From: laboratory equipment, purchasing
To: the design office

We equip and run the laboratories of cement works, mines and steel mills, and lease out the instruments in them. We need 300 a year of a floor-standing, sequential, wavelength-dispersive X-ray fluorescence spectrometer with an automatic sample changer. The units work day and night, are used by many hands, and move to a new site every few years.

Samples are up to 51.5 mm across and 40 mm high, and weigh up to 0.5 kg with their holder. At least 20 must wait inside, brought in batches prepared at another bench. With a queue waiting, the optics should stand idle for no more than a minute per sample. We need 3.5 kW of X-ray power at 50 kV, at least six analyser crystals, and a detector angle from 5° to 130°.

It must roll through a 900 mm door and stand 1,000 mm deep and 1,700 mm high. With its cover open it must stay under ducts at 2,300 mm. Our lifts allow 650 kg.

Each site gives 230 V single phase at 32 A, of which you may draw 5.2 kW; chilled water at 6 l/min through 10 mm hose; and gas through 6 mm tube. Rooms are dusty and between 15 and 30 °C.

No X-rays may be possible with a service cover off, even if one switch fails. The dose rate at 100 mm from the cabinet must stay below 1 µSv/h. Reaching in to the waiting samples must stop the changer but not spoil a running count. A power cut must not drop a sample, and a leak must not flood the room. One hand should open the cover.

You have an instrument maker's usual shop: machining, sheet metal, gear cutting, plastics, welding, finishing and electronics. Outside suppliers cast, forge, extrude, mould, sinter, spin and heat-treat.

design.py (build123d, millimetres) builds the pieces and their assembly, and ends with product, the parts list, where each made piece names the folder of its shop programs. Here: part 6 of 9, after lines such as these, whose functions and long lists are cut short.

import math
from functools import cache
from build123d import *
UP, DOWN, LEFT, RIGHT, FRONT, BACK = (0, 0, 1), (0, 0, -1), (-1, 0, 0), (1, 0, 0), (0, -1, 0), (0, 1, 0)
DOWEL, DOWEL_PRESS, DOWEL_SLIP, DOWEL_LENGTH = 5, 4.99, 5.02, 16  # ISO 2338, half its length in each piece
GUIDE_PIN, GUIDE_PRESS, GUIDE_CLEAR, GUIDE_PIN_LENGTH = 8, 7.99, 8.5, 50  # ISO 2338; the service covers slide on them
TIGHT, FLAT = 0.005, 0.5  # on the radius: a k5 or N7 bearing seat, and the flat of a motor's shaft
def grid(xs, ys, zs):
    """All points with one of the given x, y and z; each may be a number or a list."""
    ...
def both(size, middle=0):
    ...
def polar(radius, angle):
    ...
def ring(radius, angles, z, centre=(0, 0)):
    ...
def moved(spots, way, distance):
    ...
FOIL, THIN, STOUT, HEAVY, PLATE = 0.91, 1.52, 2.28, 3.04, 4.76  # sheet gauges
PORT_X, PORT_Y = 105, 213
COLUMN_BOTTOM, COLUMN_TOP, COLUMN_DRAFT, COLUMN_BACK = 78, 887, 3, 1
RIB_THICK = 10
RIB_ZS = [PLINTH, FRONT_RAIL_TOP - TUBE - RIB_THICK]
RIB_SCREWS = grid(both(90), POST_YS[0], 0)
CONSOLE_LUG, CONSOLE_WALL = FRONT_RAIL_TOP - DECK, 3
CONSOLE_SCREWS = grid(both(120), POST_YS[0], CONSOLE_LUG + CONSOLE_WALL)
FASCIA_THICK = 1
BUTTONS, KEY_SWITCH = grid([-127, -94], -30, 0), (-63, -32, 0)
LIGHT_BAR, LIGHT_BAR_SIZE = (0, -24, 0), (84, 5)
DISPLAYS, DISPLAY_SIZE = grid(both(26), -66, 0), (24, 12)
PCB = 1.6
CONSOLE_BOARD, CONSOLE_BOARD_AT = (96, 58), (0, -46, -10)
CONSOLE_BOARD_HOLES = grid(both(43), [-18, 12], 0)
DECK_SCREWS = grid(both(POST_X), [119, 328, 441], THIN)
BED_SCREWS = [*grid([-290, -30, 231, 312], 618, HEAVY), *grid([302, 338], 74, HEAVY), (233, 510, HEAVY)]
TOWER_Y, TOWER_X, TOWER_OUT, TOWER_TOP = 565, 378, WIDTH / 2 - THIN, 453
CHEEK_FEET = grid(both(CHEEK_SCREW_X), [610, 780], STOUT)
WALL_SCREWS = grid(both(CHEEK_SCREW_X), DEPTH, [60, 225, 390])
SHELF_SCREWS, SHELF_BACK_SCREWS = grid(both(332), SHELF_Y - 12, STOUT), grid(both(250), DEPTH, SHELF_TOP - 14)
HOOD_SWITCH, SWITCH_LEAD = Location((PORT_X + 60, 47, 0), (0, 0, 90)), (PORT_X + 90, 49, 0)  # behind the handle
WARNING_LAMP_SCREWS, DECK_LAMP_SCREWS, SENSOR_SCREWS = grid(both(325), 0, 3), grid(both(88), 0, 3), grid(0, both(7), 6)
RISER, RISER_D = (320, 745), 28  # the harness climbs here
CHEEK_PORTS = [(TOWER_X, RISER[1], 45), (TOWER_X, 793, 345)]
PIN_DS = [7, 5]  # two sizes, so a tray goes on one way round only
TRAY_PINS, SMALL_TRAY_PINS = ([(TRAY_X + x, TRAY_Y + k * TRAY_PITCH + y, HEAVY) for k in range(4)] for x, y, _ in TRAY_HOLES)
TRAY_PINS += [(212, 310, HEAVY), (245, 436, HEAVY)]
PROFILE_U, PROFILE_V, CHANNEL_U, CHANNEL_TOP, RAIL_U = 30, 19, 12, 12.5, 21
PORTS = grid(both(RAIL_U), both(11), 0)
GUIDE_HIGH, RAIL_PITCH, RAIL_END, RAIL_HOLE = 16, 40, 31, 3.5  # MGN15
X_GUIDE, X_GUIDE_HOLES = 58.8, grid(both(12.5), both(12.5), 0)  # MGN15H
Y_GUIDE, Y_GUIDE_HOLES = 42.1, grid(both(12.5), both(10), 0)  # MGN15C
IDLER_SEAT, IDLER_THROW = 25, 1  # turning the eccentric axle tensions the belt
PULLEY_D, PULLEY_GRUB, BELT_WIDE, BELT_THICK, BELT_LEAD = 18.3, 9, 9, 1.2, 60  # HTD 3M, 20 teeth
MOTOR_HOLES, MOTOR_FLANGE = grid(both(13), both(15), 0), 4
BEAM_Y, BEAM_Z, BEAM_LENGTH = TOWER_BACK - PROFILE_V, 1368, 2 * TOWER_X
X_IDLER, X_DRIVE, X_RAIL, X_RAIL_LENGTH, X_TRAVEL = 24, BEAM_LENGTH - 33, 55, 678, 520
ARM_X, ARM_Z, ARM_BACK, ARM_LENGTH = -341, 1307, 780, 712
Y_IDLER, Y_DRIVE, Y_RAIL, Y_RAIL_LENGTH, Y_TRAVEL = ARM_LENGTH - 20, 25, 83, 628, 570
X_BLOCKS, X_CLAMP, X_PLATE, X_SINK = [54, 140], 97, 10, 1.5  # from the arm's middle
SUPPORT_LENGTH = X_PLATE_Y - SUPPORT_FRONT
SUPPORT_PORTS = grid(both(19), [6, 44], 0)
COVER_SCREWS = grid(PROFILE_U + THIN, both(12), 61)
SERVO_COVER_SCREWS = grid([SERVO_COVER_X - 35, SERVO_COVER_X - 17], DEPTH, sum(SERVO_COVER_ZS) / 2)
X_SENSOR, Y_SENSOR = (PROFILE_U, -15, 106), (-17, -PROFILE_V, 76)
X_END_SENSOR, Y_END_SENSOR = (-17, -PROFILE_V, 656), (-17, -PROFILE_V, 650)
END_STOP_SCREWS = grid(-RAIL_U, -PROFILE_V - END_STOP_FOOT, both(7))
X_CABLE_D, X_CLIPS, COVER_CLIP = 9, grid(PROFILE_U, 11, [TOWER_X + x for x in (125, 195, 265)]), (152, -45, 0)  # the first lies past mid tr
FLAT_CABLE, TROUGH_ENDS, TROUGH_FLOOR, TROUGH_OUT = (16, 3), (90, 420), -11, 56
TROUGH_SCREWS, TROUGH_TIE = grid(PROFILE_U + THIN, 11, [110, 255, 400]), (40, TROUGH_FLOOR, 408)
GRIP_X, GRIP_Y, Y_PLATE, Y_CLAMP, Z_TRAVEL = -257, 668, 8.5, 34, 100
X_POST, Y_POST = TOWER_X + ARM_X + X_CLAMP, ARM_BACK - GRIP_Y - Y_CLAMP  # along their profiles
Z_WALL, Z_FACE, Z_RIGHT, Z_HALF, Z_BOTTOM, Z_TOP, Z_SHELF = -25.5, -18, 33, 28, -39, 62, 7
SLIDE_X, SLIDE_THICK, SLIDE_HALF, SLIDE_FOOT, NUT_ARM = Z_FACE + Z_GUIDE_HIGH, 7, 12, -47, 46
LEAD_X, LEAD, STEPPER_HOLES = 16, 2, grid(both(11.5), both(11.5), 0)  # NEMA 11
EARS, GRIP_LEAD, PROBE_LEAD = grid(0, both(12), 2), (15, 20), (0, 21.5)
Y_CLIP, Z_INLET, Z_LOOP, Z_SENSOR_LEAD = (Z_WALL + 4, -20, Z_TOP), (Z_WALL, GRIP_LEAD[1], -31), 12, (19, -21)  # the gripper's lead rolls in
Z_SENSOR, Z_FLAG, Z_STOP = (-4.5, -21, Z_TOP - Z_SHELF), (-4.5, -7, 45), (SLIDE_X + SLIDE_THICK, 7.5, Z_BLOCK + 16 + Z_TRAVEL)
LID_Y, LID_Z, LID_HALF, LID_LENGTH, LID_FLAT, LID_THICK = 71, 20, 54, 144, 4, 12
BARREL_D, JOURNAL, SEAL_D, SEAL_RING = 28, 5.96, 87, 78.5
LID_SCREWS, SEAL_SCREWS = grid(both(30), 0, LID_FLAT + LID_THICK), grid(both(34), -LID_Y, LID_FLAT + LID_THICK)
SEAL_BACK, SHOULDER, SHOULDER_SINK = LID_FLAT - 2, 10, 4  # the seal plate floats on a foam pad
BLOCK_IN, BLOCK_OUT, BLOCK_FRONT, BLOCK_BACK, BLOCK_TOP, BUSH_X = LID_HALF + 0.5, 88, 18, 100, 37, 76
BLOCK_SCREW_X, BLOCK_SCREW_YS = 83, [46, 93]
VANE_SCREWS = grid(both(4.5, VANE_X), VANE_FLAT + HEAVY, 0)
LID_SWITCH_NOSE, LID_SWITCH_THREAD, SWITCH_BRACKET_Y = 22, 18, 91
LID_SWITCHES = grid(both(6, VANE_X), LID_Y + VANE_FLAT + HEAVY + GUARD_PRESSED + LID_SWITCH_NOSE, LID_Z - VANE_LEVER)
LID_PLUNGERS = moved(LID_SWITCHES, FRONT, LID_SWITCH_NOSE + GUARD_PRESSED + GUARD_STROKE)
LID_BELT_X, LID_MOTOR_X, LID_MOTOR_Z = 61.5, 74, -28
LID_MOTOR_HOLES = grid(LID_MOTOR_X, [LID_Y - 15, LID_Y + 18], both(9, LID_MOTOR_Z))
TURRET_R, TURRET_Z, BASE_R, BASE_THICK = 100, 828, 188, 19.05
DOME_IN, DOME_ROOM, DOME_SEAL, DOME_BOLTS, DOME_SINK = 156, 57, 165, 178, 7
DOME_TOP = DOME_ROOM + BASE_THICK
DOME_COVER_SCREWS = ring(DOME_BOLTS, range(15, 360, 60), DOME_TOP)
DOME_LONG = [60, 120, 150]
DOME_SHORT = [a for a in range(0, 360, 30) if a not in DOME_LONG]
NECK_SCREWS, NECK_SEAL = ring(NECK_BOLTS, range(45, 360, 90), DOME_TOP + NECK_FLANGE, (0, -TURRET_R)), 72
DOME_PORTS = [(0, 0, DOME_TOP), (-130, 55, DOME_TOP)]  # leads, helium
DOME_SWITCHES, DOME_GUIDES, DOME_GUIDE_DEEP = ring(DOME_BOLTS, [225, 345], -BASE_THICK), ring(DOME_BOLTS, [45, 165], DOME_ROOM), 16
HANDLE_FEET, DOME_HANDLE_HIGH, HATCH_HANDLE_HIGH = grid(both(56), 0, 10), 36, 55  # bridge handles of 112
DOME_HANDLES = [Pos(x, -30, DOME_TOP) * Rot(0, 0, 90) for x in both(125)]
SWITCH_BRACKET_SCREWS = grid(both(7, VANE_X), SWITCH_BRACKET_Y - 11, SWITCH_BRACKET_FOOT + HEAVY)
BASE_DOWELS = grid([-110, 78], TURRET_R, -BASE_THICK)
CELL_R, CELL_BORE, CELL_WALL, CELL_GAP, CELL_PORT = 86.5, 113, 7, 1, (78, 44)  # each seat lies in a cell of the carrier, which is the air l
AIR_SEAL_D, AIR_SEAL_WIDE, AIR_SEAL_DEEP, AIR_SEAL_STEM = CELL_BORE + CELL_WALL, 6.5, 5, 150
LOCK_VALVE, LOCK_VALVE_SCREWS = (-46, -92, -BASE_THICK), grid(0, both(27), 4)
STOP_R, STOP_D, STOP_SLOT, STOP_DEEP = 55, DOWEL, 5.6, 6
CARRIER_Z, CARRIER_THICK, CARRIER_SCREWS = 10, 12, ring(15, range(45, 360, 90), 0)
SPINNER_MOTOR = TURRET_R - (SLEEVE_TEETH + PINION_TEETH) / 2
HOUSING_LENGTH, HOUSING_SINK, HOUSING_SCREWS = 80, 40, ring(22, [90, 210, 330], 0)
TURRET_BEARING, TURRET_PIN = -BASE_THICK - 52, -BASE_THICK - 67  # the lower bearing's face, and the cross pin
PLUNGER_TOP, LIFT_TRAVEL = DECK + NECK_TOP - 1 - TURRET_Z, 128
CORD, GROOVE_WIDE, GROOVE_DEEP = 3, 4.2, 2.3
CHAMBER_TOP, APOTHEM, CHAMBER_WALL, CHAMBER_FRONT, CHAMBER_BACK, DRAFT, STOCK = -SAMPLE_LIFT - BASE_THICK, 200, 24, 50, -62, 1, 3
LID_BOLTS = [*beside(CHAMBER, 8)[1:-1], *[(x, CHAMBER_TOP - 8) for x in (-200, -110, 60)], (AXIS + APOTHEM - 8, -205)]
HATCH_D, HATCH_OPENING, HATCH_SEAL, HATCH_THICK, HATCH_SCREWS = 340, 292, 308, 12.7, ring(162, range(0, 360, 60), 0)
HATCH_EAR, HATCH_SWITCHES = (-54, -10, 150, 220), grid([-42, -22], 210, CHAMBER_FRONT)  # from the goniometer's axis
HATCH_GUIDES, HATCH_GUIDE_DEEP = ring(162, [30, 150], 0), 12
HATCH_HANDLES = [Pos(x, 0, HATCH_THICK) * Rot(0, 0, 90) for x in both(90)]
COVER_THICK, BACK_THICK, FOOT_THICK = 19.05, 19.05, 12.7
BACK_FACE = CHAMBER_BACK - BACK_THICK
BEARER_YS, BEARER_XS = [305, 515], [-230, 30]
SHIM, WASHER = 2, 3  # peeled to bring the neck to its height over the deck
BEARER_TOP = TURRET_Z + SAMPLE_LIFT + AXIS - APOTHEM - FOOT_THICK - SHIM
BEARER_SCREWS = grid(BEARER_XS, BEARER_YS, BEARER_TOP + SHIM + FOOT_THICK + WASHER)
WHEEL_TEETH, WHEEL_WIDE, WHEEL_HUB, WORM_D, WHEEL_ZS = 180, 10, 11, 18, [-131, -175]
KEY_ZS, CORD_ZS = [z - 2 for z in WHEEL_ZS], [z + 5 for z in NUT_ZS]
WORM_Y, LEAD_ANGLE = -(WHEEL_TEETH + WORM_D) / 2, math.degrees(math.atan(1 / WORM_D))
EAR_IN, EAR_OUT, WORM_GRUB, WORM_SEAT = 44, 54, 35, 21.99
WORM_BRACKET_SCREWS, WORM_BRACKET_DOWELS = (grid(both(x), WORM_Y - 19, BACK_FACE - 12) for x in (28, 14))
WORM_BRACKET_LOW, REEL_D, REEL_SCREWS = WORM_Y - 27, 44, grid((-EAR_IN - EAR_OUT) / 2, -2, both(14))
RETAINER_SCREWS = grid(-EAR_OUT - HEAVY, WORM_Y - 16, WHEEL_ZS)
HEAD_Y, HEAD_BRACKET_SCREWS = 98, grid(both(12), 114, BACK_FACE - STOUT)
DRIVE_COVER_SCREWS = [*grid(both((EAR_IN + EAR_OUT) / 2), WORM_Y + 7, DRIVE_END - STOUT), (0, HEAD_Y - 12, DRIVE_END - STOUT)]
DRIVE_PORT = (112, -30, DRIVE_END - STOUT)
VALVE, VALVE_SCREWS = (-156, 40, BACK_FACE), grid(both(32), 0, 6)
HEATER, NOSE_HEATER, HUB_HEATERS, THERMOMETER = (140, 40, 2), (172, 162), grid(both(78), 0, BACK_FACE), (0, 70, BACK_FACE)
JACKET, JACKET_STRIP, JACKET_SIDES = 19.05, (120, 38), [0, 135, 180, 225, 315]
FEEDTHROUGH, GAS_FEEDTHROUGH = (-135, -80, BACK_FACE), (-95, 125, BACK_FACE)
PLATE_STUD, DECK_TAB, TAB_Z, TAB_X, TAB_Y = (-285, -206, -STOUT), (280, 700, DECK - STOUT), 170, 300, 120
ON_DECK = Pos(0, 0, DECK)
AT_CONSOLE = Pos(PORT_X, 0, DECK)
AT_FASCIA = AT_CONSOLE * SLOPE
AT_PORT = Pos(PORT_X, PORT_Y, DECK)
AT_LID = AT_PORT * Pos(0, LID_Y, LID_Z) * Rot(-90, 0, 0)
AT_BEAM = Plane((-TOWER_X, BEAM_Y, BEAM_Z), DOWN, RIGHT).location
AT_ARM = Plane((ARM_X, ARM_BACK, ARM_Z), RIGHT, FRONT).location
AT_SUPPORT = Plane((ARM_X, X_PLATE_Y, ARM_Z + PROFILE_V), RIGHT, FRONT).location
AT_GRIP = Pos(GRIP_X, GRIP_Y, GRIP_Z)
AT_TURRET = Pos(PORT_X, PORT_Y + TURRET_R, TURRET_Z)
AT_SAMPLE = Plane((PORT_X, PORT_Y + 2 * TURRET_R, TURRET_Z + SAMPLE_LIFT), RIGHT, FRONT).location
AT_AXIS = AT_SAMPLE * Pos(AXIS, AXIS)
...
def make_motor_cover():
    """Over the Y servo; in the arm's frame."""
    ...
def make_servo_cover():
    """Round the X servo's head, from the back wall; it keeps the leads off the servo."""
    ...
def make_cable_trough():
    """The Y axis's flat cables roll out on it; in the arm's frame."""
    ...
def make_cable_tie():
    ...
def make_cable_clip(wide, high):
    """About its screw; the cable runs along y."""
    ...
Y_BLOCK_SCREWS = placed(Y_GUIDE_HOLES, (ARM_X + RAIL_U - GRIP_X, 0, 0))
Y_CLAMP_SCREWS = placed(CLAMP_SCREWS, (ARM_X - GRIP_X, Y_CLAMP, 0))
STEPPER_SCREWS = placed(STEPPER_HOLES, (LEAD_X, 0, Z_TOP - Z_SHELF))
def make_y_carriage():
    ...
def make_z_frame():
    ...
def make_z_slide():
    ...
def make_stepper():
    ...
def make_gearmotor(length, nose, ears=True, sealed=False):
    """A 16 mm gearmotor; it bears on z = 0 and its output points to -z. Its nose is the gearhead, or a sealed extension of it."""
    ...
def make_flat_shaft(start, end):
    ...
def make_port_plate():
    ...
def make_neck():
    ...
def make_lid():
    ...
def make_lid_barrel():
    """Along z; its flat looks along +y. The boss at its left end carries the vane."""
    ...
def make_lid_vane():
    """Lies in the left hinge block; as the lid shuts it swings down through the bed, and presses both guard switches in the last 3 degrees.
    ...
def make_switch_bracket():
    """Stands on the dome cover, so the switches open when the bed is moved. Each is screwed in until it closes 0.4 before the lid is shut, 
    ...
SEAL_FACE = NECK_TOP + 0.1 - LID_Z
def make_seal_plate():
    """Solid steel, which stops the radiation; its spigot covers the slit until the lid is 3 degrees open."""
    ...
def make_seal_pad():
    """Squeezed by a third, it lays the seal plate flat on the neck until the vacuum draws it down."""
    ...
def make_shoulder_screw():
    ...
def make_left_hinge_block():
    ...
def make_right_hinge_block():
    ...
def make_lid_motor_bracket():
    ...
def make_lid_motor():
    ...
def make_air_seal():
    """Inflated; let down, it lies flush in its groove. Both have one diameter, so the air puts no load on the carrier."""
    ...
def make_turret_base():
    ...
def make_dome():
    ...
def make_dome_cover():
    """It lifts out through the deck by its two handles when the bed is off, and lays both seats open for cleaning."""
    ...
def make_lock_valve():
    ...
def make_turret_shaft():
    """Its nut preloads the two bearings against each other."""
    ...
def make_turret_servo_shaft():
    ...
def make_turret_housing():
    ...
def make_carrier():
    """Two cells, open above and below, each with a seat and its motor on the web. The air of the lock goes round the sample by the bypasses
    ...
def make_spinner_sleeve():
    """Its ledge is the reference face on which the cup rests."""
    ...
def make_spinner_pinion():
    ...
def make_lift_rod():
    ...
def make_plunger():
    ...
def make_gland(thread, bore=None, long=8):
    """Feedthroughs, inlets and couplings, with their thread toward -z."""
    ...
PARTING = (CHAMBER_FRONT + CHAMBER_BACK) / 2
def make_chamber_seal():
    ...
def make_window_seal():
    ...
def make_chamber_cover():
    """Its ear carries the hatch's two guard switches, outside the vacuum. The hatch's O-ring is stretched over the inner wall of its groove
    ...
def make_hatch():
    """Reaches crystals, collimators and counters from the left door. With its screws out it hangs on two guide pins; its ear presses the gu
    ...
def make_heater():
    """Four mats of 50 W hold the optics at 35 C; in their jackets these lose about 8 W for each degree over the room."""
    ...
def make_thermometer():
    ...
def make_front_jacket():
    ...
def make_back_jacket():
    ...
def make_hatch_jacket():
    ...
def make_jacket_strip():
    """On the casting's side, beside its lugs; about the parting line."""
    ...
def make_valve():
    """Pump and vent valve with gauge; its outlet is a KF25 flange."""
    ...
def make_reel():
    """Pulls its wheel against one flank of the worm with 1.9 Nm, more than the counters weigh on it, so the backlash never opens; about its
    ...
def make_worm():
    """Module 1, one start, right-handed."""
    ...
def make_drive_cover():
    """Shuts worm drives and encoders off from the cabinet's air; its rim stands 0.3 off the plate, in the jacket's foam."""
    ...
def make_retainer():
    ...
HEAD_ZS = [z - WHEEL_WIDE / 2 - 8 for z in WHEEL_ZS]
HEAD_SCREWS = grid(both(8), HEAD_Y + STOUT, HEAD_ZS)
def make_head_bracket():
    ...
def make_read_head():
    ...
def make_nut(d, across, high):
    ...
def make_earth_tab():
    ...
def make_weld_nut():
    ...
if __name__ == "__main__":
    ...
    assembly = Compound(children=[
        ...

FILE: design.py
        AT_AXIS * facing((EAR_OUT, WORM_Y, WHEEL_ZS[0]), RIGHT, BACK) * make_shaft(5, -24, 10, 19),  # Worm servo shaft-1
        *[AT_AXIS * facing((EAR_OUT, WORM_Y, WHEEL_ZS[0]), RIGHT, BACK) * facing(p, UP) * make_cap_screw(3, 12) for p in moved(MOTOR_HOLES, UP, MOTOR_FLANGE)],  # Cap screw M3x12
        AT_AXIS * facing((0, WORM_Y, WHEEL_ZS[0]), RIGHT, BACK) * facing((6.5 - FLAT, 0, WORM_GRUB), RIGHT) * make_set_screw(3, 4),  # Set screw M3x4-4
        AT_AXIS * facing((0, WORM_Y, WHEEL_ZS[1]), RIGHT, BACK) * make_worm(),  # Worm-2
        AT_AXIS * facing((-EAR_OUT, WORM_Y, WHEEL_ZS[1]), RIGHT, BACK) * make_inner_ring(10, 22, 6),  # Bearing 6900 inner ring-3
        AT_AXIS * facing((-EAR_OUT, WORM_Y, WHEEL_ZS[1]), RIGHT, BACK) * make_outer_ring(10, 22, 6),  # Bearing 6900 outer ring-3
        AT_AXIS * facing((EAR_OUT - 6, WORM_Y, WHEEL_ZS[1]), RIGHT, BACK) * make_inner_ring(10, 22, 6),  # Bearing 6900 inner ring-4
        AT_AXIS * facing((EAR_OUT - 6, WORM_Y, WHEEL_ZS[1]), RIGHT, BACK) * make_outer_ring(10, 22, 6),  # Bearing 6900 outer ring-4
        AT_AXIS * facing((EAR_OUT, WORM_Y, WHEEL_ZS[1]), RIGHT, BACK) * make_servo_case(85, 0, 5),  # Worm servo-2
        AT_AXIS * facing((EAR_OUT, WORM_Y, WHEEL_ZS[1]), RIGHT, BACK) * make_shaft(5, -24, 10, 19),  # Worm servo shaft-2
        *[AT_AXIS * facing((EAR_OUT, WORM_Y, WHEEL_ZS[1]), RIGHT, BACK) * facing(p, UP) * make_cap_screw(3, 12) for p in moved(MOTOR_HOLES, UP, MOTOR_FLANGE)],  # Cap screw M3x12
        AT_AXIS * facing((0, WORM_Y, WHEEL_ZS[1]), RIGHT, BACK) * facing((6.5 - FLAT, 0, WORM_GRUB), RIGHT) * make_set_screw(3, 4),  # Set screw M3x4-5
        AT_AXIS * make_retainer(),  # Retainer-1
        *[AT_AXIS * facing(p, LEFT) * make_cap_screw(4, 10) for p in RETAINER_SCREWS],  # Cap screw M4x10
        *[AT_AXIS * facing(p, DOWN) * make_cap_screw(6, 22) for p in WORM_BRACKET_SCREWS],  # Cap screw M6x22
        *[AT_AXIS * Pos(x, y, BACK_FACE - DOWEL_LENGTH / 2) * make_dowel(DOWEL, DOWEL_LENGTH) for x, y, _ in WORM_BRACKET_DOWELS],  # Dowel 5x16
        *[AT_AXIS * Pos(0, WORM_BRACKET_LOW, z) * make_reel() for z in CORD_ZS],  # Reel
        *[AT_AXIS * Pos(0, WORM_BRACKET_LOW, z) * facing(p, FRONT) * make_cap_screw(3, 8) for z in CORD_ZS for p in REEL_SCREWS],  # Cap screw M3x8
        AT_AXIS * make_head_bracket(),  # Head bracket-1
        *[AT_AXIS * Pos(0, 0, z) * make_read_head() for z in HEAD_ZS],  # Read head
        *[AT_AXIS * facing(p, BACK) * make_cap_screw(3, 8) for p in HEAD_SCREWS],  # Cap screw M3x8
        *[AT_AXIS * facing(p, DOWN) * make_cap_screw(4, 10) for p in HEAD_BRACKET_SCREWS],  # Cap screw M4x10
        AT_AXIS * make_drive_cover(),  # Drive cover-1
        AT_AXIS * facing(DRIVE_PORT, DOWN) * make_edge_bush(RISER_D),  # Edge bush 28-2
        *[AT_AXIS * facing(p, DOWN) * make_button_screw(4, 8) for p in DRIVE_COVER_SCREWS],  # Button screw M4x8
        AT_AXIS * facing(VALVE, DOWN, LEFT) * make_valve(),  # Vacuum valve-1
        *[AT_AXIS * facing(VALVE, DOWN, LEFT) * facing(p, UP) * make_cap_screw(5, 16) for p in VALVE_SCREWS],  # Cap screw M5x16
        AT_AXIS * facing(FEEDTHROUGH, DOWN) * make_gland(20),  # Chamber feedthrough-1
        AT_AXIS * facing(GAS_FEEDTHROUGH, DOWN) * make_gland(20),  # Gas feedthrough-1
        *[AT_SAMPLE * facing(p, DOWN) * make_cap_screw(6, 30) for p in [(*p, BACK_FACE) for p in LID_BOLTS]],  # Cap screw M6x30
        AT_SAMPLE * Pos(0, 0, CHAMBER_FRONT - GROOVE_DEEP + CORD / 2) * make_chamber_seal(),  # Chamber seal-2
        AT_SAMPLE * make_chamber_cover(),  # Chamber cover-1
        *[AT_SAMPLE * facing(p, UP) * make_cap_screw(6, 30) for p in [(*p, CHAMBER_FRONT + COVER_THICK) for p in LID_BOLTS]],  # Cap screw M6x30
        *[AT_HATCH * Pos(p) * make_dowel(GUIDE_PIN, GUIDE_PIN_LENGTH) for p in moved(HATCH_GUIDES, DOWN, HATCH_GUIDE_DEEP)],  # Dowel 8x50
        *[AT_AXIS * facing(p, DOWN) * make_cover_switch(COVER_THICK) for p in HATCH_SWITCHES],  # Hatch switch
        AT_HATCH * Pos(0, 0, CORD / 2 - GROOVE_DEEP) * make_o_ring(HATCH_SEAL - GROOVE_WIDE, 3),  # O-ring 301x3-1
        AT_HATCH * make_hatch(),  # Hatch-1
        *[AT_HATCH * at * make_bridge_handle(HATCH_HANDLE_HIGH) for at in HATCH_HANDLES],  # Hatch handle
        *[AT_HATCH * at * facing(p, UP) * make_cap_screw(5, 16) for at in HATCH_HANDLES for p in HANDLE_FEET],  # Cap screw M5x16
        *[AT_HATCH * facing(p, UP) * make_cap_screw(6, 22) for p in moved(HATCH_SCREWS, UP, HATCH_THICK)],  # Cap screw M6x22
        AT_HATCH * Pos(NOSE_HEATER) * make_heater(),  # Heater-1
        AT_AXIS * facing((*NOSE_HEATER, BACK_FACE), DOWN, RIGHT) * make_heater(),  # Heater-2
        *[AT_AXIS * facing(p, DOWN, BACK) * make_heater() for p in HUB_HEATERS],  # Heater
        AT_AXIS * facing(THERMOMETER, DOWN) * make_thermometer(),  # Temperature sensor-1
        AT_HATCH * make_front_jacket(),  # Front jacket-1
        AT_HATCH * make_hatch_jacket(),  # Hatch jacket-1
        AT_AXIS * Pos(0, 0, BACK_FACE - JACKET) * make_back_jacket(),  # Back jacket-1
        *[AT_AXIS * Rot(0, 0, a) * Pos(APOTHEM, 0, PARTING) * Rot(flip, 0, 0) * Rot(0, -DRAFT, 0) * make_jacket_strip() for a in JACKET_SIDES for flip in (0, 180)],  # Jacket strip
        *[Pos(p) * make_bush(6.6, 30, SHIM) for p in grid(BEARER_XS, BEARER_YS, BEARER_TOP)],  # Shim
        *[Pos(p) * make_bush(6.4, 17, WASHER) for p in moved(BEARER_SCREWS, DOWN, WASHER)],  # Wide washer
        *[facing(p, UP) * make_cap_screw(6, 25) for p in BEARER_SCREWS],  # Cap screw M6x25
        # Turret
        AT_TURRET * Pos(0, TURRET_R, CORD / 2 - GROOVE_DEEP - BASE_THICK) * make_window_seal(),  # Window seal-1
        AT_TURRET * make_turret_base(),  # Turret base-1
        *[AT_TURRET * Pos(p) * make_dowel(DOWEL, DOWEL_LENGTH) for p in moved(BASE_DOWELS, DOWN, DOWEL_LENGTH / 2)],  # Dowel 5x16
        AT_TURRET * facing((0, -CELL_R, 0), UP, (*polar(1, AIR_SEAL_STEM), 0)) * make_air_seal(),  # Air seal-1
        AT_TURRET * facing(LOCK_VALVE, DOWN, RIGHT) * make_lock_valve(),  # Lock valve-1
        *[AT_TURRET * facing(LOCK_VALVE, DOWN, RIGHT) * facing(p, UP) * make_cap_screw(4, 12) for p in LOCK_VALVE_SCREWS],  # Cap screw M4x12
        AT_TURRET * Pos(0, 0, -BASE_THICK) * make_bush(20, 28, 5),  # Lip seal 20x28x5-1
        AT_TURRET * Pos(0, -TURRET_R, -BASE_THICK) * make_bush(10, 18, 4),  # Lip seal 10x18x4-1
        AT_TURRET * make_turret_housing(),  # Turret housing-1
        AT_TURRET * Pos(0, 0, TURRET_BEARING) * make_inner_ring(15, 28, 7),  # Bearing 6902 inner ring-2
        AT_TURRET * Pos(0, 0, TURRET_BEARING) * make_outer_ring(15, 28, 7),  # Bearing 6902 outer ring-2
        AT_TURRET * Pos(0, 0, TURRET_BEARING - 5) * make_shaft_nut(15, 25, 5),  # Shaft nut M15-2
        AT_TURRET * Pos(0, 0, -BASE_THICK - 7) * make_inner_ring(17, 30, 7),  # Bearing 6903 inner ring-2
        AT_TURRET * Pos(0, 0, -BASE_THICK - 7) * make_outer_ring(17, 30, 7),  # Bearing 6903 outer ring-2
        *[AT_TURRET * facing(p, DOWN) * make_cap_screw(4, 50) for p in moved(HOUSING_SCREWS, DOWN, BASE_THICK + HOUSING_LENGTH - HOUSING_SINK)],  # Cap screw M4x50
        AT_TURRET * make_turret_shaft(),  # Turret shaft-1
        AT_TURRET * facing((0, 0, -BASE_THICK - HOUSING_LENGTH), DOWN, RIGHT) * make_servo_case(118, 0, 8),  # Turret servo-1
        AT_TURRET * facing((0, 0, -BASE_THICK - HOUSING_LENGTH), DOWN, RIGHT) * make_turret_servo_shaft(),  # Turret servo shaft-1
        *[AT_TURRET * facing((0, 0, -BASE_THICK - HOUSING_LENGTH), DOWN, RIGHT) * facing(p, UP) * make_cap_screw(3, 10) for p in moved(MOTOR_HOLES, UP, MOTOR_FLANGE)],  # Cap screw M3x10
        AT_TURRET * facing((-6, 0, TURRET_PIN), RIGHT) * make_dowel(3, 12),  # Dowel 3x12-1
        AT_TURRET * make_carrier(),  # Carrier-1
        AT_TURRET * Pos(STOP_R, 0, CELL_GAP - STOP_DEEP) * make_dowel(DOWEL, DOWEL_LENGTH),  # Dowel 5x16-9
        *[AT_TURRET * facing(p, RIGHT) * make_gland(8) for p in grid(CELL_BORE / 2 + CELL_WALL, both(CELL_PORT[0]), CELL_PORT[1])],  # Cell feedthrough
        AT_TURRET * Pos(0, -TURRET_R, CARRIER_Z) * make_inner_ring(65, 85, 10),  # Bearing 6813 inner ring-1
        AT_TURRET * Pos(0, -TURRET_R, CARRIER_Z) * make_outer_ring(65, 85, 10),  # Bearing 6813 outer ring-1
        AT_TURRET * Pos(0, -TURRET_R) * make_spinner_sleeve(),  # Spinner sleeve-1
        AT_TURRET * Pos(0, -SPINNER_MOTOR, CARRIER_Z + CARRIER_THICK) * Rot(0, 0, 90) * make_gearmotor(34, CARRIER_THICK),  # Spinner motor-1
        AT_TURRET * Pos(0, -SPINNER_MOTOR, CARRIER_Z + CARRIER_THICK) * make_flat_shaft(-20, 8 - CARRIER_THICK),  # Spinner motor shaft-1
        *[AT_TURRET * Pos(0, -SPINNER_MOTOR, CARRIER_Z + CARRIER_THICK) * Rot(0, 0, 90) * facing(p, UP) * make_cap_screw(3, 8) for p in EARS],  # Cap screw M3x8
        AT_TURRET * Pos(0, -SPINNER_MOTOR, 2) * make_spinner_pinion(),  # Spinner pinion-1
        AT_TURRET * Pos(0, TURRET_R, CARRIER_Z) * make_inner_ring(65, 85, 10),  # Bearing 6813 inner ring-2
        AT_TURRET * Pos(0, TURRET_R, CARRIER_Z) * make_outer_ring(65, 85, 10),  # Bearing 6813 outer ring-2
        AT_TURRET * Pos(0, TURRET_R) * make_spinner_sleeve(),  # Spinner sleeve-2
        AT_TURRET * Pos(0, SPINNER_MOTOR, CARRIER_Z + CARRIER_THICK) * Rot(0, 0, 90) * make_gearmotor(34, CARRIER_THICK),  # Spinner motor-2
        AT_TURRET * Pos(0, SPINNER_MOTOR, CARRIER_Z + CARRIER_THICK) * make_flat_shaft(-20, 8 - CARRIER_THICK),  # Spinner motor shaft-2
        *[AT_TURRET * Pos(0, SPINNER_MOTOR, CARRIER_Z + CARRIER_THICK) * Rot(0, 0, 90) * facing(p, UP) * make_cap_screw(3, 8) for p in EARS],  # Cap screw M3x8
        AT_TURRET * Pos(0, SPINNER_MOTOR, 2) * make_spinner_pinion(),  # Spinner pinion-2
        *[AT_TURRET * facing(p, UP) * make_sunk_screw(4, 18) for p in moved(CARRIER_SCREWS, UP, CARRIER_Z + CARRIER_THICK)],  # Countersunk screw M4x18
        AT_TURRET * facing((0, -TURRET_R, -BASE_THICK), DOWN, RIGHT) * make_servo_case(225, 0, 10, 172),  # Lift actuator-1
        AT_TURRET * Pos(0, -TURRET_R) * make_lift_rod(),  # Lift rod-1
        *[AT_TURRET * facing((0, -TURRET_R, -BASE_THICK), DOWN, RIGHT) * facing(p, UP) * make_cap_screw(3, 10) for p in moved(MOTOR_HOLES, UP, MOTOR_FLANGE)],  # Cap screw M3x10
        AT_TURRET * Pos(0, -TURRET_R, PLUNGER_TOP) * make_plunger(),  # Plunger-1
        AT_TURRET * facing((0, -TURRET_R, PLUNGER_TOP), UP) * make_sunk_screw(4, 12),  # Countersunk screw M4x12-1
        AT_TURRET * Pos(0, 0, CORD / 2 - GROOVE_DEEP) * make_o_ring(327, 3),  # O-ring 327x3-1
        AT_TURRET * make_dome(),  # Dome-1
        *[AT_TURRET * Pos(p) * make_dowel(GUIDE_PIN, GUIDE_PIN_LENGTH) for p in moved(DOME_GUIDES, DOWN, DOME_GUIDE_DEEP)],  # Dowel 8x50
        *[AT_TURRET * facing(p, DOWN) * make_cover_switch(BASE_THICK + DOME_ROOM) for p in DOME_SWITCHES],  # Dome switch
        *[AT_TURRET * facing(p, UP) * make_cap_screw(6, 60) for p in ring(DOME_BOLTS, DOME_SHORT, DOME_ROOM - DOME_SINK)],  # Cap screw M6x60
        *[AT_TURRET * facing(p, UP) * make_cap_screw(6, 80) for p in ring(DOME_BOLTS, DOME_LONG, DOME_ROOM - DOME_SINK)],  # Cap screw M6x80
        AT_TURRET * Pos(0, 0, DOME_ROOM + CORD / 2 - GROOVE_DEEP) * make_o_ring(327, 3),  # O-ring 327x3-2
        AT_TURRET * make_dome_cover(),  # Dome cover-1
        *[AT_TURRET * at * make_bridge_handle(DOME_HANDLE_HIGH) for at in DOME_HANDLES],  # Dome handle
        *[AT_TURRET * at * facing(p, UP) * make_cap_screw(5, 16) for at in DOME_HANDLES for p in HANDLE_FEET],  # Cap screw M5x16
        AT_TURRET * facing((0, -CELL_R, DOME_ROOM), DOWN, (*polar(1, AIR_SEAL_STEM), 0)) * make_air_seal(),  # Air seal-2
        *[AT_TURRET * facing(p, UP) * make_cap_screw(6, 30) for p in DOME_COVER_SCREWS],  # Cap screw M6x30
        AT_TURRET * Pos(DOME_PORTS[0]) * make_gland(12),  # Dome feedthrough-1
        AT_TURRET * Pos(DOME_PORTS[1]) * make_gland(12),  # Helium coupling-1
        AT_TURRET * Pos(0, -TURRET_R, DOME_TOP + CORD / 2 - GROOVE_DEEP) * make_o_ring(69, 3),  # O-ring 69x3-1
        AT_TURRET * Pos(0, -TURRET_R, DOME_TOP) * make_neck(),  # Neck-1
        *[AT_TURRET * facing(p, UP) * make_cap_screw(4, 16) for p in NECK_SCREWS],  # Cap screw M4x16
        AT_PORT * make_switch_bracket(),  # Switch bracket-1
        *[AT_PORT * facing(p, UP) * make_cap_screw(4, 10) for p in SWITCH_BRACKET_SCREWS],  # Cap screw M4x10
        *[AT_PORT * facing(p, BACK) * make_guard_switch(LID_SWITCH_NOSE, LID_SWITCH_THREAD) for p in LID_SWITCHES],  # Lid switch
        *[AT_PORT * facing(p, BACK) * make_guard_plunger() for p in LID_PLUNGERS],  # Lid switch ball
        *[AT_PORT * facing((x, SWITCH_BRACKET_Y, z), FRONT, UP) * make_nut(8, 10, 3) for x, _, z in LID_SWITCHES],  # Lock nut M8
        # Column and console
        Pos(PORT_X, 0, COLUMN_BOTTOM) * make_column(),  # Column-1
        *[Pos(PORT_X, 0, z) * make_column_rib() for z in RIB_ZS],  # Column rib
        *[Pos(PORT_X, 0, RIB_ZS[0] + RIB_THICK) * facing(p, UP) * make_cap_screw(5, 16) for p in RIB_SCREWS],  # Cap screw M5x16
        *[Pos(PORT_X, 0, RIB_ZS[1]) * facing(p, DOWN) * make_cap_screw(5, 16) for p in RIB_SCREWS],  # Cap screw M5x16
        AT_CONSOLE * make_console(),  # Console-1
        *[AT_FASCIA * facing(p, UP) * make_sunk_screw(3, 16) for p in BOARD_POSTS],  # Countersunk screw M3x16
        *[AT_FASCIA * Pos(CONSOLE_BOARD_AT) * Pos(p) * make_bush(3.2, 6, 6) for p in CONSOLE_BOARD_HOLES],  # Spacer
        AT_FASCIA * Pos(CONSOLE_BOARD_AT) * Rot(0, 180, 0) * make_console_board(),  # Console board-1
        *[AT_FASCIA * Pos(p) * make_indicator(*DISPLAY_SIZE) for p in DISPLAYS],  # Display
        AT_FASCIA * Pos(LIGHT_BAR) * make_indicator(*LIGHT_BAR_SIZE),  # Light bar-1
        *[AT_FASCIA * Pos(CONSOLE_BOARD_AT) * facing(p, DOWN) * make_nut(3, 5.5, 2.4) for p in moved(CONSOLE_BOARD_HOLES, DOWN, PCB)],  # Nut M3
        AT_FASCIA * make_fascia(),  # Fascia-1
        AT_FASCIA * Pos(BUTTONS[0]) * make_button(),  # On button-1
        AT_FASCIA * Pos(BUTTONS[1]) * make_button(8),  # Off button-1
        AT_FASCIA * Pos(KEY_SWITCH) * make_key_switch(),  # Key switch-1
        *[AT_FASCIA * Pos(p) * Pos(0, 0, -3 - CONSOLE_WALL - FASCIA_THICK) * make_nut(16, 19, 3) for p in BUTTONS + [KEY_SWITCH]],  # Switch nut
        *[AT_CONSOLE * facing(p, UP) * make_button_screw(5, 10) for p in CONSOLE_SCREWS],  # Button screw M5x10
        # Deck, loading port and lid
        ON_DECK * make_deck(),  # Deck-1
        *[ON_DECK * Pos(p) * make_weld_nut() for p in moved(CHEEK_FEET, DOWN, 2 * STOUT)],  # Weld nut
        facing(DECK_TAB, DOWN, RIGHT) * make_earth_tab(),  # Earth tab-1
        ON_DECK * Pos(RISER) * make_edge_bush(RISER_D),  # Edge bush 28-3
        ON_DECK * Pos(SWITCH_LEAD) * Pos(0, 0, 1 - Z_SHELF) * make_bush(4.4, 8, Z_SHELF),  # Grommet-1
        ON_DECK * HOOD_SWITCH * make_sensor(),  # Hood switch-1
        *[ON_DECK * HOOD_SWITCH * facing(p, UP) * make_cap_screw(3, 10) for p in SENSOR_SCREWS],  # Cap screw M3x10
        ON_DECK * make_bed(),  # Bed-1
        *[ON_DECK * facing(p, UP) * make_button_screw(4, 6) for p in BED_SCREWS],  # Button screw M4x6
        *[ON_DECK * Pos(p) * make_tray_pin(PIN_DS[0]) for p in TRAY_PINS],  # Tray pin
        *[ON_DECK * Pos(p) * make_tray_pin(PIN_DS[1]) for p in SMALL_TRAY_PINS],  # Small tray pin
        AT_PORT * Pos(0, 0, HEAVY) * make_port_plate(),  # Port plate-1
        AT_LID * make_lid(),  # Lid-1
        AT_LID * make_seal_pad(),  # Seal pad-1
        AT_LID * Pos(0, -LID_Y) * make_seal_plate(),  # Seal plate-1
        *[AT_LID * Pos(p) * make_shoulder_screw() for p in moved(SEAL_SCREWS, DOWN, SHOULDER_SINK)],  # Shoulder screw
        AT_LID * Pos(0, -LID_Y, SEAL_FACE + GROOVE_DEEP - CORD / 2) * make_o_ring(73, 3),  # O-ring 73x3-1
        AT_LID * facing((0, 0, 0), RIGHT, BACK) * make_lid_barrel(),  # Lid barrel-1
        *[AT_LID * facing(p, UP) * make_sunk_screw(4, 20) for p in LID_SCREWS],  # Countersunk screw M4x20
        AT_LID * make_lid_vane(),  # Lid vane-1
        *[AT_LID * facing(p, BACK) * make_sunk_screw(3, 10) for p in VANE_SCREWS],  # Countersunk screw M3x10
        AT_PORT * facing((LID_BELT_X, LID_Y, LID_Z), RIGHT, BACK) * make_pulley(),  # Pulley-1
        AT_PORT * facing((LID_BELT_X, LID_Y, LID_Z), RIGHT, BACK) * facing((JOURNAL / 2 + 4, 0, PULLEY_GRUB), RIGHT) * make_set_screw(3, 5),  # Set screw M3x5-3

        AT_PORT * make_left_hinge_block(),  # Left hinge block-1
        AT_PORT * facing((-BUSH_X, LID_Y, LID_Z), LEFT) * make_bush(6, 8, 8),  # Plain bush-1
        AT_PORT * make_right_hinge_block(),  # Right hinge block-1
        AT_PORT * facing((BUSH_X, LID_Y, LID_Z), RIGHT) * make_bush(6, 8, 8),  # Plain bush-2
        AT_PORT * make_lid_motor_bracket(),  # Lid motor bracket-1
        *[AT_PORT * facing(p, DOWN) * make_cap_screw(4, 16) for p in grid(BLOCK_SCREW_X, BLOCK_SCREW_YS, -STOUT)],  # Cap screw M4x16
        *[AT_PORT * facing(p, DOWN) * make_cap_screw(4, 12) for p in grid(-BLOCK_SCREW_X, BLOCK_SCREW_YS, 0)],  # Cap screw M4x12
        AT_PORT * make_lid_motor(),  # Lid motor-1
        AT_PORT * facing((LID_BELT_X, LID_Y, LID_MOTOR_Z), RIGHT, DOWN) * make_shaft(6, -6, LID_MOTOR_X + STOUT + 12 - LID_BELT_X, 19),  # Lid motor shaft-1
        *[AT_PORT * facing(p, LEFT) * make_cap_screw(3, 8) for p in LID_MOTOR_HOLES],  # Cap screw M3x8
        AT_PORT * facing((LID_BELT_X, LID_Y, LID_MOTOR_Z), RIGHT, DOWN) * make_pulley(),  # Pulley-2
        AT_PORT * facing((LID_BELT_X, LID_Y, LID_MOTOR_Z), RIGHT, DOWN) * facing((7 - FLAT, 0, PULLEY_GRUB), RIGHT) * make_set_screw(3, 4),  # Set screw M3x4-6
        AT_PORT * facing((LID_BELT_X, LID_Y, LID_MOTOR_Z), RIGHT, UP) * make_belt(LID_Z - LID_MOTOR_Z),  # Lid belt-1
        ON_DECK * make_deck_strip(),  # Deck strip-1
        ON_DECK * Pos(0, 0, THIN) * Rot(0, 180, 0) * make_deck_strip(),  # Deck strip-2
        *[ON_DECK * facing(p, UP) * make_button_screw(6, 10) for p in DECK_SCREWS],  # Button screw M6x10
        # Tower
        ON_DECK * make_left_cheek(),  # Left cheek-1
        ON_DECK * make_right_cheek(),  # Right cheek-1
        *[ON_DECK * facing(p, LEFT) * make_edge_bush(RISER_D) for p in CHEEK_PORTS],  # Edge bush 28
        *[ON_DECK * facing(p, UP) * make_cap_screw(5, 8) for p in CHEEK_FEET[:2]],  # Cap screw M5x8
        *[ON_DECK * facing(p, UP) * make_cap_screw(5, 8) for p in CHEEK_FEET[2:]],  # Cap screw M5x8
        ON_DECK * make_shelf(),  # Shelf-1
        *[ON_DECK * facing(p, UP) * make_button_screw(4, 6) for p in SHELF_SCREWS],  # Button screw M4x6
        # X axis
        AT_BEAM * make_x_beam(),  # X beam-1
        AT_BEAM * facing((0, 0, X_DRIVE), RIGHT, FRONT) * make_pulley(),  # Pulley-3
        AT_BEAM * facing((PROFILE_U, 0, X_DRIVE), RIGHT, BACK) * make_servo_case(92, 18, 6),  # Gantry servo-1
        AT_BEAM * facing((PROFILE_U, 0, X_DRIVE), RIGHT, BACK) * Rot(0, 0, 180) * make_shaft(6, -38, -8, 19),  # Gantry servo shaft-1
        *[AT_BEAM * facing((PROFILE_U, 0, X_DRIVE), RIGHT, BACK) * facing(p, UP) * make_cap_screw(3, 10) for p in moved(MOTOR_HOLES, UP, MOTOR_FLANGE)],  # Cap screw M3x10
        AT_BEAM * facing((0, 0, X_DRIVE), RIGHT, FRONT) * facing((7 - FLAT, 0, PULLEY_GRUB), RIGHT) * make_set_screw(3, 4),  # Set screw M3x4-7
        AT_BEAM * facing((0, 0, X_IDLER), RIGHT, FRONT) * make_idler(),  # Idler-1
        AT_BEAM * facing((PROFILE_U, -IDLER_THROW, X_IDLER), RIGHT, BACK) * make_idler_axle(),  # Idler axle-1
        AT_BEAM * facing((PROFILE_U, -IDLER_THROW, X_IDLER), RIGHT, BACK) * facing((0, 0, 3), UP) * make_sunk_screw(4, 50),  # Countersunk screw M4x50-1
        AT_BEAM * facing((RAIL_U, -PROFILE_V, X_RAIL), FRONT, RIGHT) * make_guide_rail(X_RAIL_LENGTH),  # X rail-1
        *[AT_BEAM * facing((RAIL_U, -PROFILE_V, TOWER_X + ARM_X + x), FRONT, RIGHT) * make_guide_block(X_GUIDE, X_GUIDE_HOLES) for x in X_BLOCKS],  # X block
        *[AT_BEAM * facing((RAIL_U, -PROFILE_V, X_RAIL), FRONT, RIGHT) * facing(p, UP) * make_cap_screw(3, 12) for p in moved(rail_holes(X_RAIL_LENGTH), UP, 5.5)],  # Cap screw M3x12
        *[AT_BEAM * Pos(0, 0, z) * make_end_stop() for z in X_STOPS],  # End stop
        *[AT_BEAM * Pos(0, 0, z) * facing(p, FRONT) * make_sunk_screw(4, 12) for z in X_STOPS for p in END_STOP_SCREWS],  # Countersunk screw M4x12
        *[AT_BEAM * at * make_buffer() for at in at_buffers(X_STOPS)],  # Buffer
        AT_BEAM * facing(X_END_SENSOR, FRONT, RIGHT) * make_sensor(),  # Sensor-1
        *[AT_BEAM * facing(X_END_SENSOR, FRONT, RIGHT) * facing(p, UP) * make_cap_screw(3, 10) for p in SENSOR_SCREWS],  # Cap screw M3x10
        AT_BEAM * facing(X_SENSOR, RIGHT, BACK) * make_sensor(),  # Sensor-2
        *[AT_BEAM * facing(X_SENSOR, RIGHT, BACK) * facing(p, UP) * make_cap_screw(3, 10) for p in SENSOR_SCREWS],  # Cap screw M3x10
        *[AT_BEAM * facing(p, RIGHT, FRONT) * make_cable_clip(X_CABLE_D, X_CABLE_D) for p in X_CLIPS],  # Cable clip
        *[AT_BEAM * facing(p, RIGHT) * make_cap_screw(3, 8) for p in moved(X_CLIPS, RIGHT, 3)],  # Cap screw M3x8
        AT_BEAM * facing((0, -PULLEY_D / 2, X_POST), BACK, RIGHT) * make_belt_clamp(),  # Belt clamp-1
        AT_BEAM * facing((0, 0, min(X_DRIVE, X_IDLER)), RIGHT, UP) * make_belt(abs(X_DRIVE - X_IDLER)),  # X belt-1
        *[AT_BEAM * facing(p, DOWN) * make_cap_screw(4, 12) for p in moved(PORTS, DOWN, STOUT)],  # Cap screw M4x12
        *[AT_BEAM * facing(p, UP) * make_cap_screw(4, 12) for p in moved(PORTS, UP, BEAM_LENGTH + STOUT)],  # Cap screw M4x12
        ON_DECK * make_back_wall(),  # Back wall-1
        ON_DECK * make_servo_cover(),  # Servo cover-1
        *[ON_DECK * facing(p, BACK) * make_button_screw(4, 8) for p in SERVO_COVER_SCREWS],  # Button screw M4x8
        *[ON_DECK * facing(p, BACK) * make_button_screw(4, 8) for p in WALL_SCREWS + SHELF_BACK_SCREWS],  # Button screw M4x8
        AT_BEAM * facing((0, -PROFILE_V - GUIDE_HIGH, X_POST), BACK, RIGHT) * make_belt_post(),  # Belt post-1
        AT_SUPPORT * make_x_carriage(),  # X carriage-1
        AT_SUPPORT * make_support(),  # Support-1
        *[AT_SUPPORT * facing(p, DOWN) * make_button_screw(5, 20) for p in moved(SUPPORT_PORTS, DOWN, X_PLATE)],  # Button screw M5x20
        AT_SUPPORT * Pos(0, 0, SUPPORT_LENGTH) * make_support_cap(),  # Support cap-1
        *[AT_SUPPORT * facing(p, UP) * make_button_screw(3, 8) for p in moved(SUPPORT_PORTS[1::2], UP, SUPPORT_LENGTH + THIN)],  # Button screw M3x8
        *[AT_SUPPORT * facing(p, UP) * make_cap_screw(3, 12) for p in moved(X_BLOCK_SCREWS, DOWN, X_SINK)],  # Cap screw M3x12
        *[AT_SUPPORT * facing(p, UP) * make_cap_screw(3, 40) for p in X_CLAMP_SCREWS],  # Cap screw M3x40
        # Y axis
        AT_ARM * make_y_arm(),  # Y arm-1
        AT_ARM * facing((0, 0, Y_DRIVE), RIGHT, FRONT) * make_pulley(),  # Pulley-4
        AT_ARM * facing((PROFILE_U, 0, Y_DRIVE), RIGHT, BACK) * make_servo_case(92, 18, 6),  # Gantry servo-2
        AT_ARM * facing((PROFILE_U, 0, Y_DRIVE), RIGHT, BACK) * Rot(0, 0, 180) * make_shaft(6, -38, -8, 19),  # Gantry servo shaft-2
        *[AT_ARM * facing((PROFILE_U, 0, Y_DRIVE), RIGHT, BACK) * facing(p, UP) * make_cap_screw(3, 10) for p in moved(MOTOR_HOLES, UP, MOTOR_FLANGE)],  # Cap screw M3x10
        AT_ARM * facing((0, 0, Y_DRIVE), RIGHT, FRONT) * facing((7 - FLAT, 0, PULLEY_GRUB), RIGHT) * make_set_screw(3, 4),  # Set screw M3x4-8
        AT_ARM * facing((0, 0, Y_IDLER), RIGHT, FRONT) * make_idler(),  # Idler-2
        AT_ARM * facing((PROFILE_U, -IDLER_THROW, Y_IDLER), RIGHT, BACK) * make_idler_axle(),  # Idler axle-2
        AT_ARM * facing((PROFILE_U, -IDLER_THROW, Y_IDLER), RIGHT, BACK) * facing((0, 0, 3), UP) * make_sunk_screw(4, 50),  # Countersunk screw M4x50-2
        AT_ARM * facing((RAIL_U, -PROFILE_V, Y_RAIL), FRONT, RIGHT) * make_guide_rail(Y_RAIL_LENGTH),  # Y rail-1
        AT_ARM * facing((RAIL_U, -PROFILE_V, ARM_BACK - GRIP_Y), FRONT, RIGHT) * make_guide_block(Y_GUIDE, Y_GUIDE_HOLES),  # Y block-1
        *[AT_ARM * facing((RAIL_U, -PROFILE_V, Y_RAIL), FRONT, RIGHT) * facing(p, UP) * make_cap_screw(3, 12) for p in moved(rail_holes(Y_RAIL_LENGTH), UP, 5.5)],  # Cap screw M3x12
        *[AT_ARM * Pos(0, 0, z) * make_end_stop() for z in Y_STOPS],  # End stop
        *[AT_ARM * Pos(0, 0, z) * facing(p, FRONT) * make_sunk_screw(4, 12) for z in Y_STOPS for p in END_STOP_SCREWS],  # Countersunk screw M4x12
        *[AT_ARM * at * make_buffer() for at in at_buffers(Y_STOPS)],  # Buffer
        AT_ARM * facing(Y_END_SENSOR, FRONT, RIGHT) * make_sensor(),  # Sensor-3
        *[AT_ARM * facing(Y_END_SENSOR, FRONT, RIGHT) * facing(p, UP) * make_cap_screw(3, 10) for p in SENSOR_SCREWS],  # Cap screw M3x10
        AT_ARM * facing(Y_SENSOR, FRONT, RIGHT) * make_sensor(),  # Sensor-4
        *[AT_ARM * facing(Y_SENSOR, FRONT, RIGHT) * facing(p, UP) * make_cap_screw(3, 10) for p in SENSOR_SCREWS],  # Cap screw M3x10
        AT_ARM * facing((0, -PULLEY_D / 2, Y_POST), BACK, RIGHT) * make_belt_clamp(),  # Belt clamp-2
        AT_ARM * facing((0, 0, min(Y_DRIVE, Y_IDLER)), RIGHT, UP) * make_belt(abs(Y_DRIVE - Y_IDLER)),  # Y belt-1
        AT_ARM * Pos(0, 0, ARM_LENGTH) * make_arm_cap(),  # Arm cap-1
        *[AT_ARM * facing(p, UP) * make_sunk_screw(3, 10) for p in moved(PORTS[1::2], UP, ARM_LENGTH + 3)],  # Countersunk screw M3x10
        AT_ARM * make_motor_cover(),  # Motor cover-1
        *[AT_ARM * facing(p, RIGHT) * make_button_screw(3, 6) for p in COVER_SCREWS],  # Button screw M3x6
        AT_ARM * facing(COVER_CLIP, DOWN, RIGHT) * make_cable_clip(X_CABLE_D, X_CABLE_D),  # Cable clip-4
        AT_ARM * facing(COVER_CLIP, DOWN, RIGHT) * Pos(0, 0, 3) * make_cap_screw(3, 8),  # Cap screw M3x8-34
        AT_ARM * Pos(COVER_CLIP) * Pos(0, 0, THIN) * make_nut(3, 5.5, 2.4),  # Nut M3-6
        AT_ARM * make_cable_trough(),  # Cable trough-1
        AT_ARM * make_cable_tie(),  # Cable tie-1
        *[AT_ARM * facing(p, RIGHT) * make_button_screw(3, 6) for p in TROUGH_SCREWS],  # Button screw M3x6
        AT_ARM * facing((0, -PROFILE_V - GUIDE_HIGH, Y_POST), BACK, RIGHT) * make_belt_post(),  # Belt post-2
        AT_GRIP * make_y_carriage(),  # Y carriage-1
        *[AT_GRIP * facing(p, DOWN) * make_cap_screw(3, 12) for p in Y_BLOCK_SCREWS],  # Cap screw M3x12
        *[AT_GRIP * facing(p, DOWN) * make_cap_screw(3, 40) for p in Y_CLAMP_SCREWS],  # Cap screw M3x40
        # Z axis
        AT_GRIP * make_z_frame(),  # Z frame-1
        AT_GRIP * facing(Z_INLET, RIGHT) * make_bush(4.4, 8, Z_SHELF),  # Grommet-2
        AT_GRIP * Pos(*Z_SENSOR_LEAD, Z_TOP - Z_SHELF) * make_bush(4.4, 8, Z_SHELF),  # Grommet-3
        AT_GRIP * facing(Y_CLIP, UP, LEFT) * make_cable_clip(*FLAT_CABLE),  # Flat cable clip-1
        AT_GRIP * Pos(Y_CLIP) * Pos(0, 0, 3) * make_cap_screw(3, 8),  # Cap screw M3x8-35
        AT_GRIP * facing(Z_SENSOR, DOWN, BACK) * make_sensor(),  # Sensor-5
        *[AT_GRIP * facing(Z_SENSOR, DOWN, BACK) * facing(p, UP) * make_cap_screw(3, 10) for p in SENSOR_SCREWS],  # Cap screw M3x10
        AT_GRIP * Pos(LEAD_X, 0, Z_TOP) * make_stepper(),  # Z stepper-1
        AT_GRIP * Pos(LEAD_X, 0, Z_TOP) * make_shaft(6, NUT_ARM - Z_TRAVEL - Z_TOP - 12, 10),  # Lead screw-1
        *[AT_GRIP * facing(p, DOWN) * make_cap_screw(2.5, 10) for p in STEPPER_SCREWS],  # Cap screw M2.5x10
        AT_GRIP * make_z_slide(),  # Z slide-1
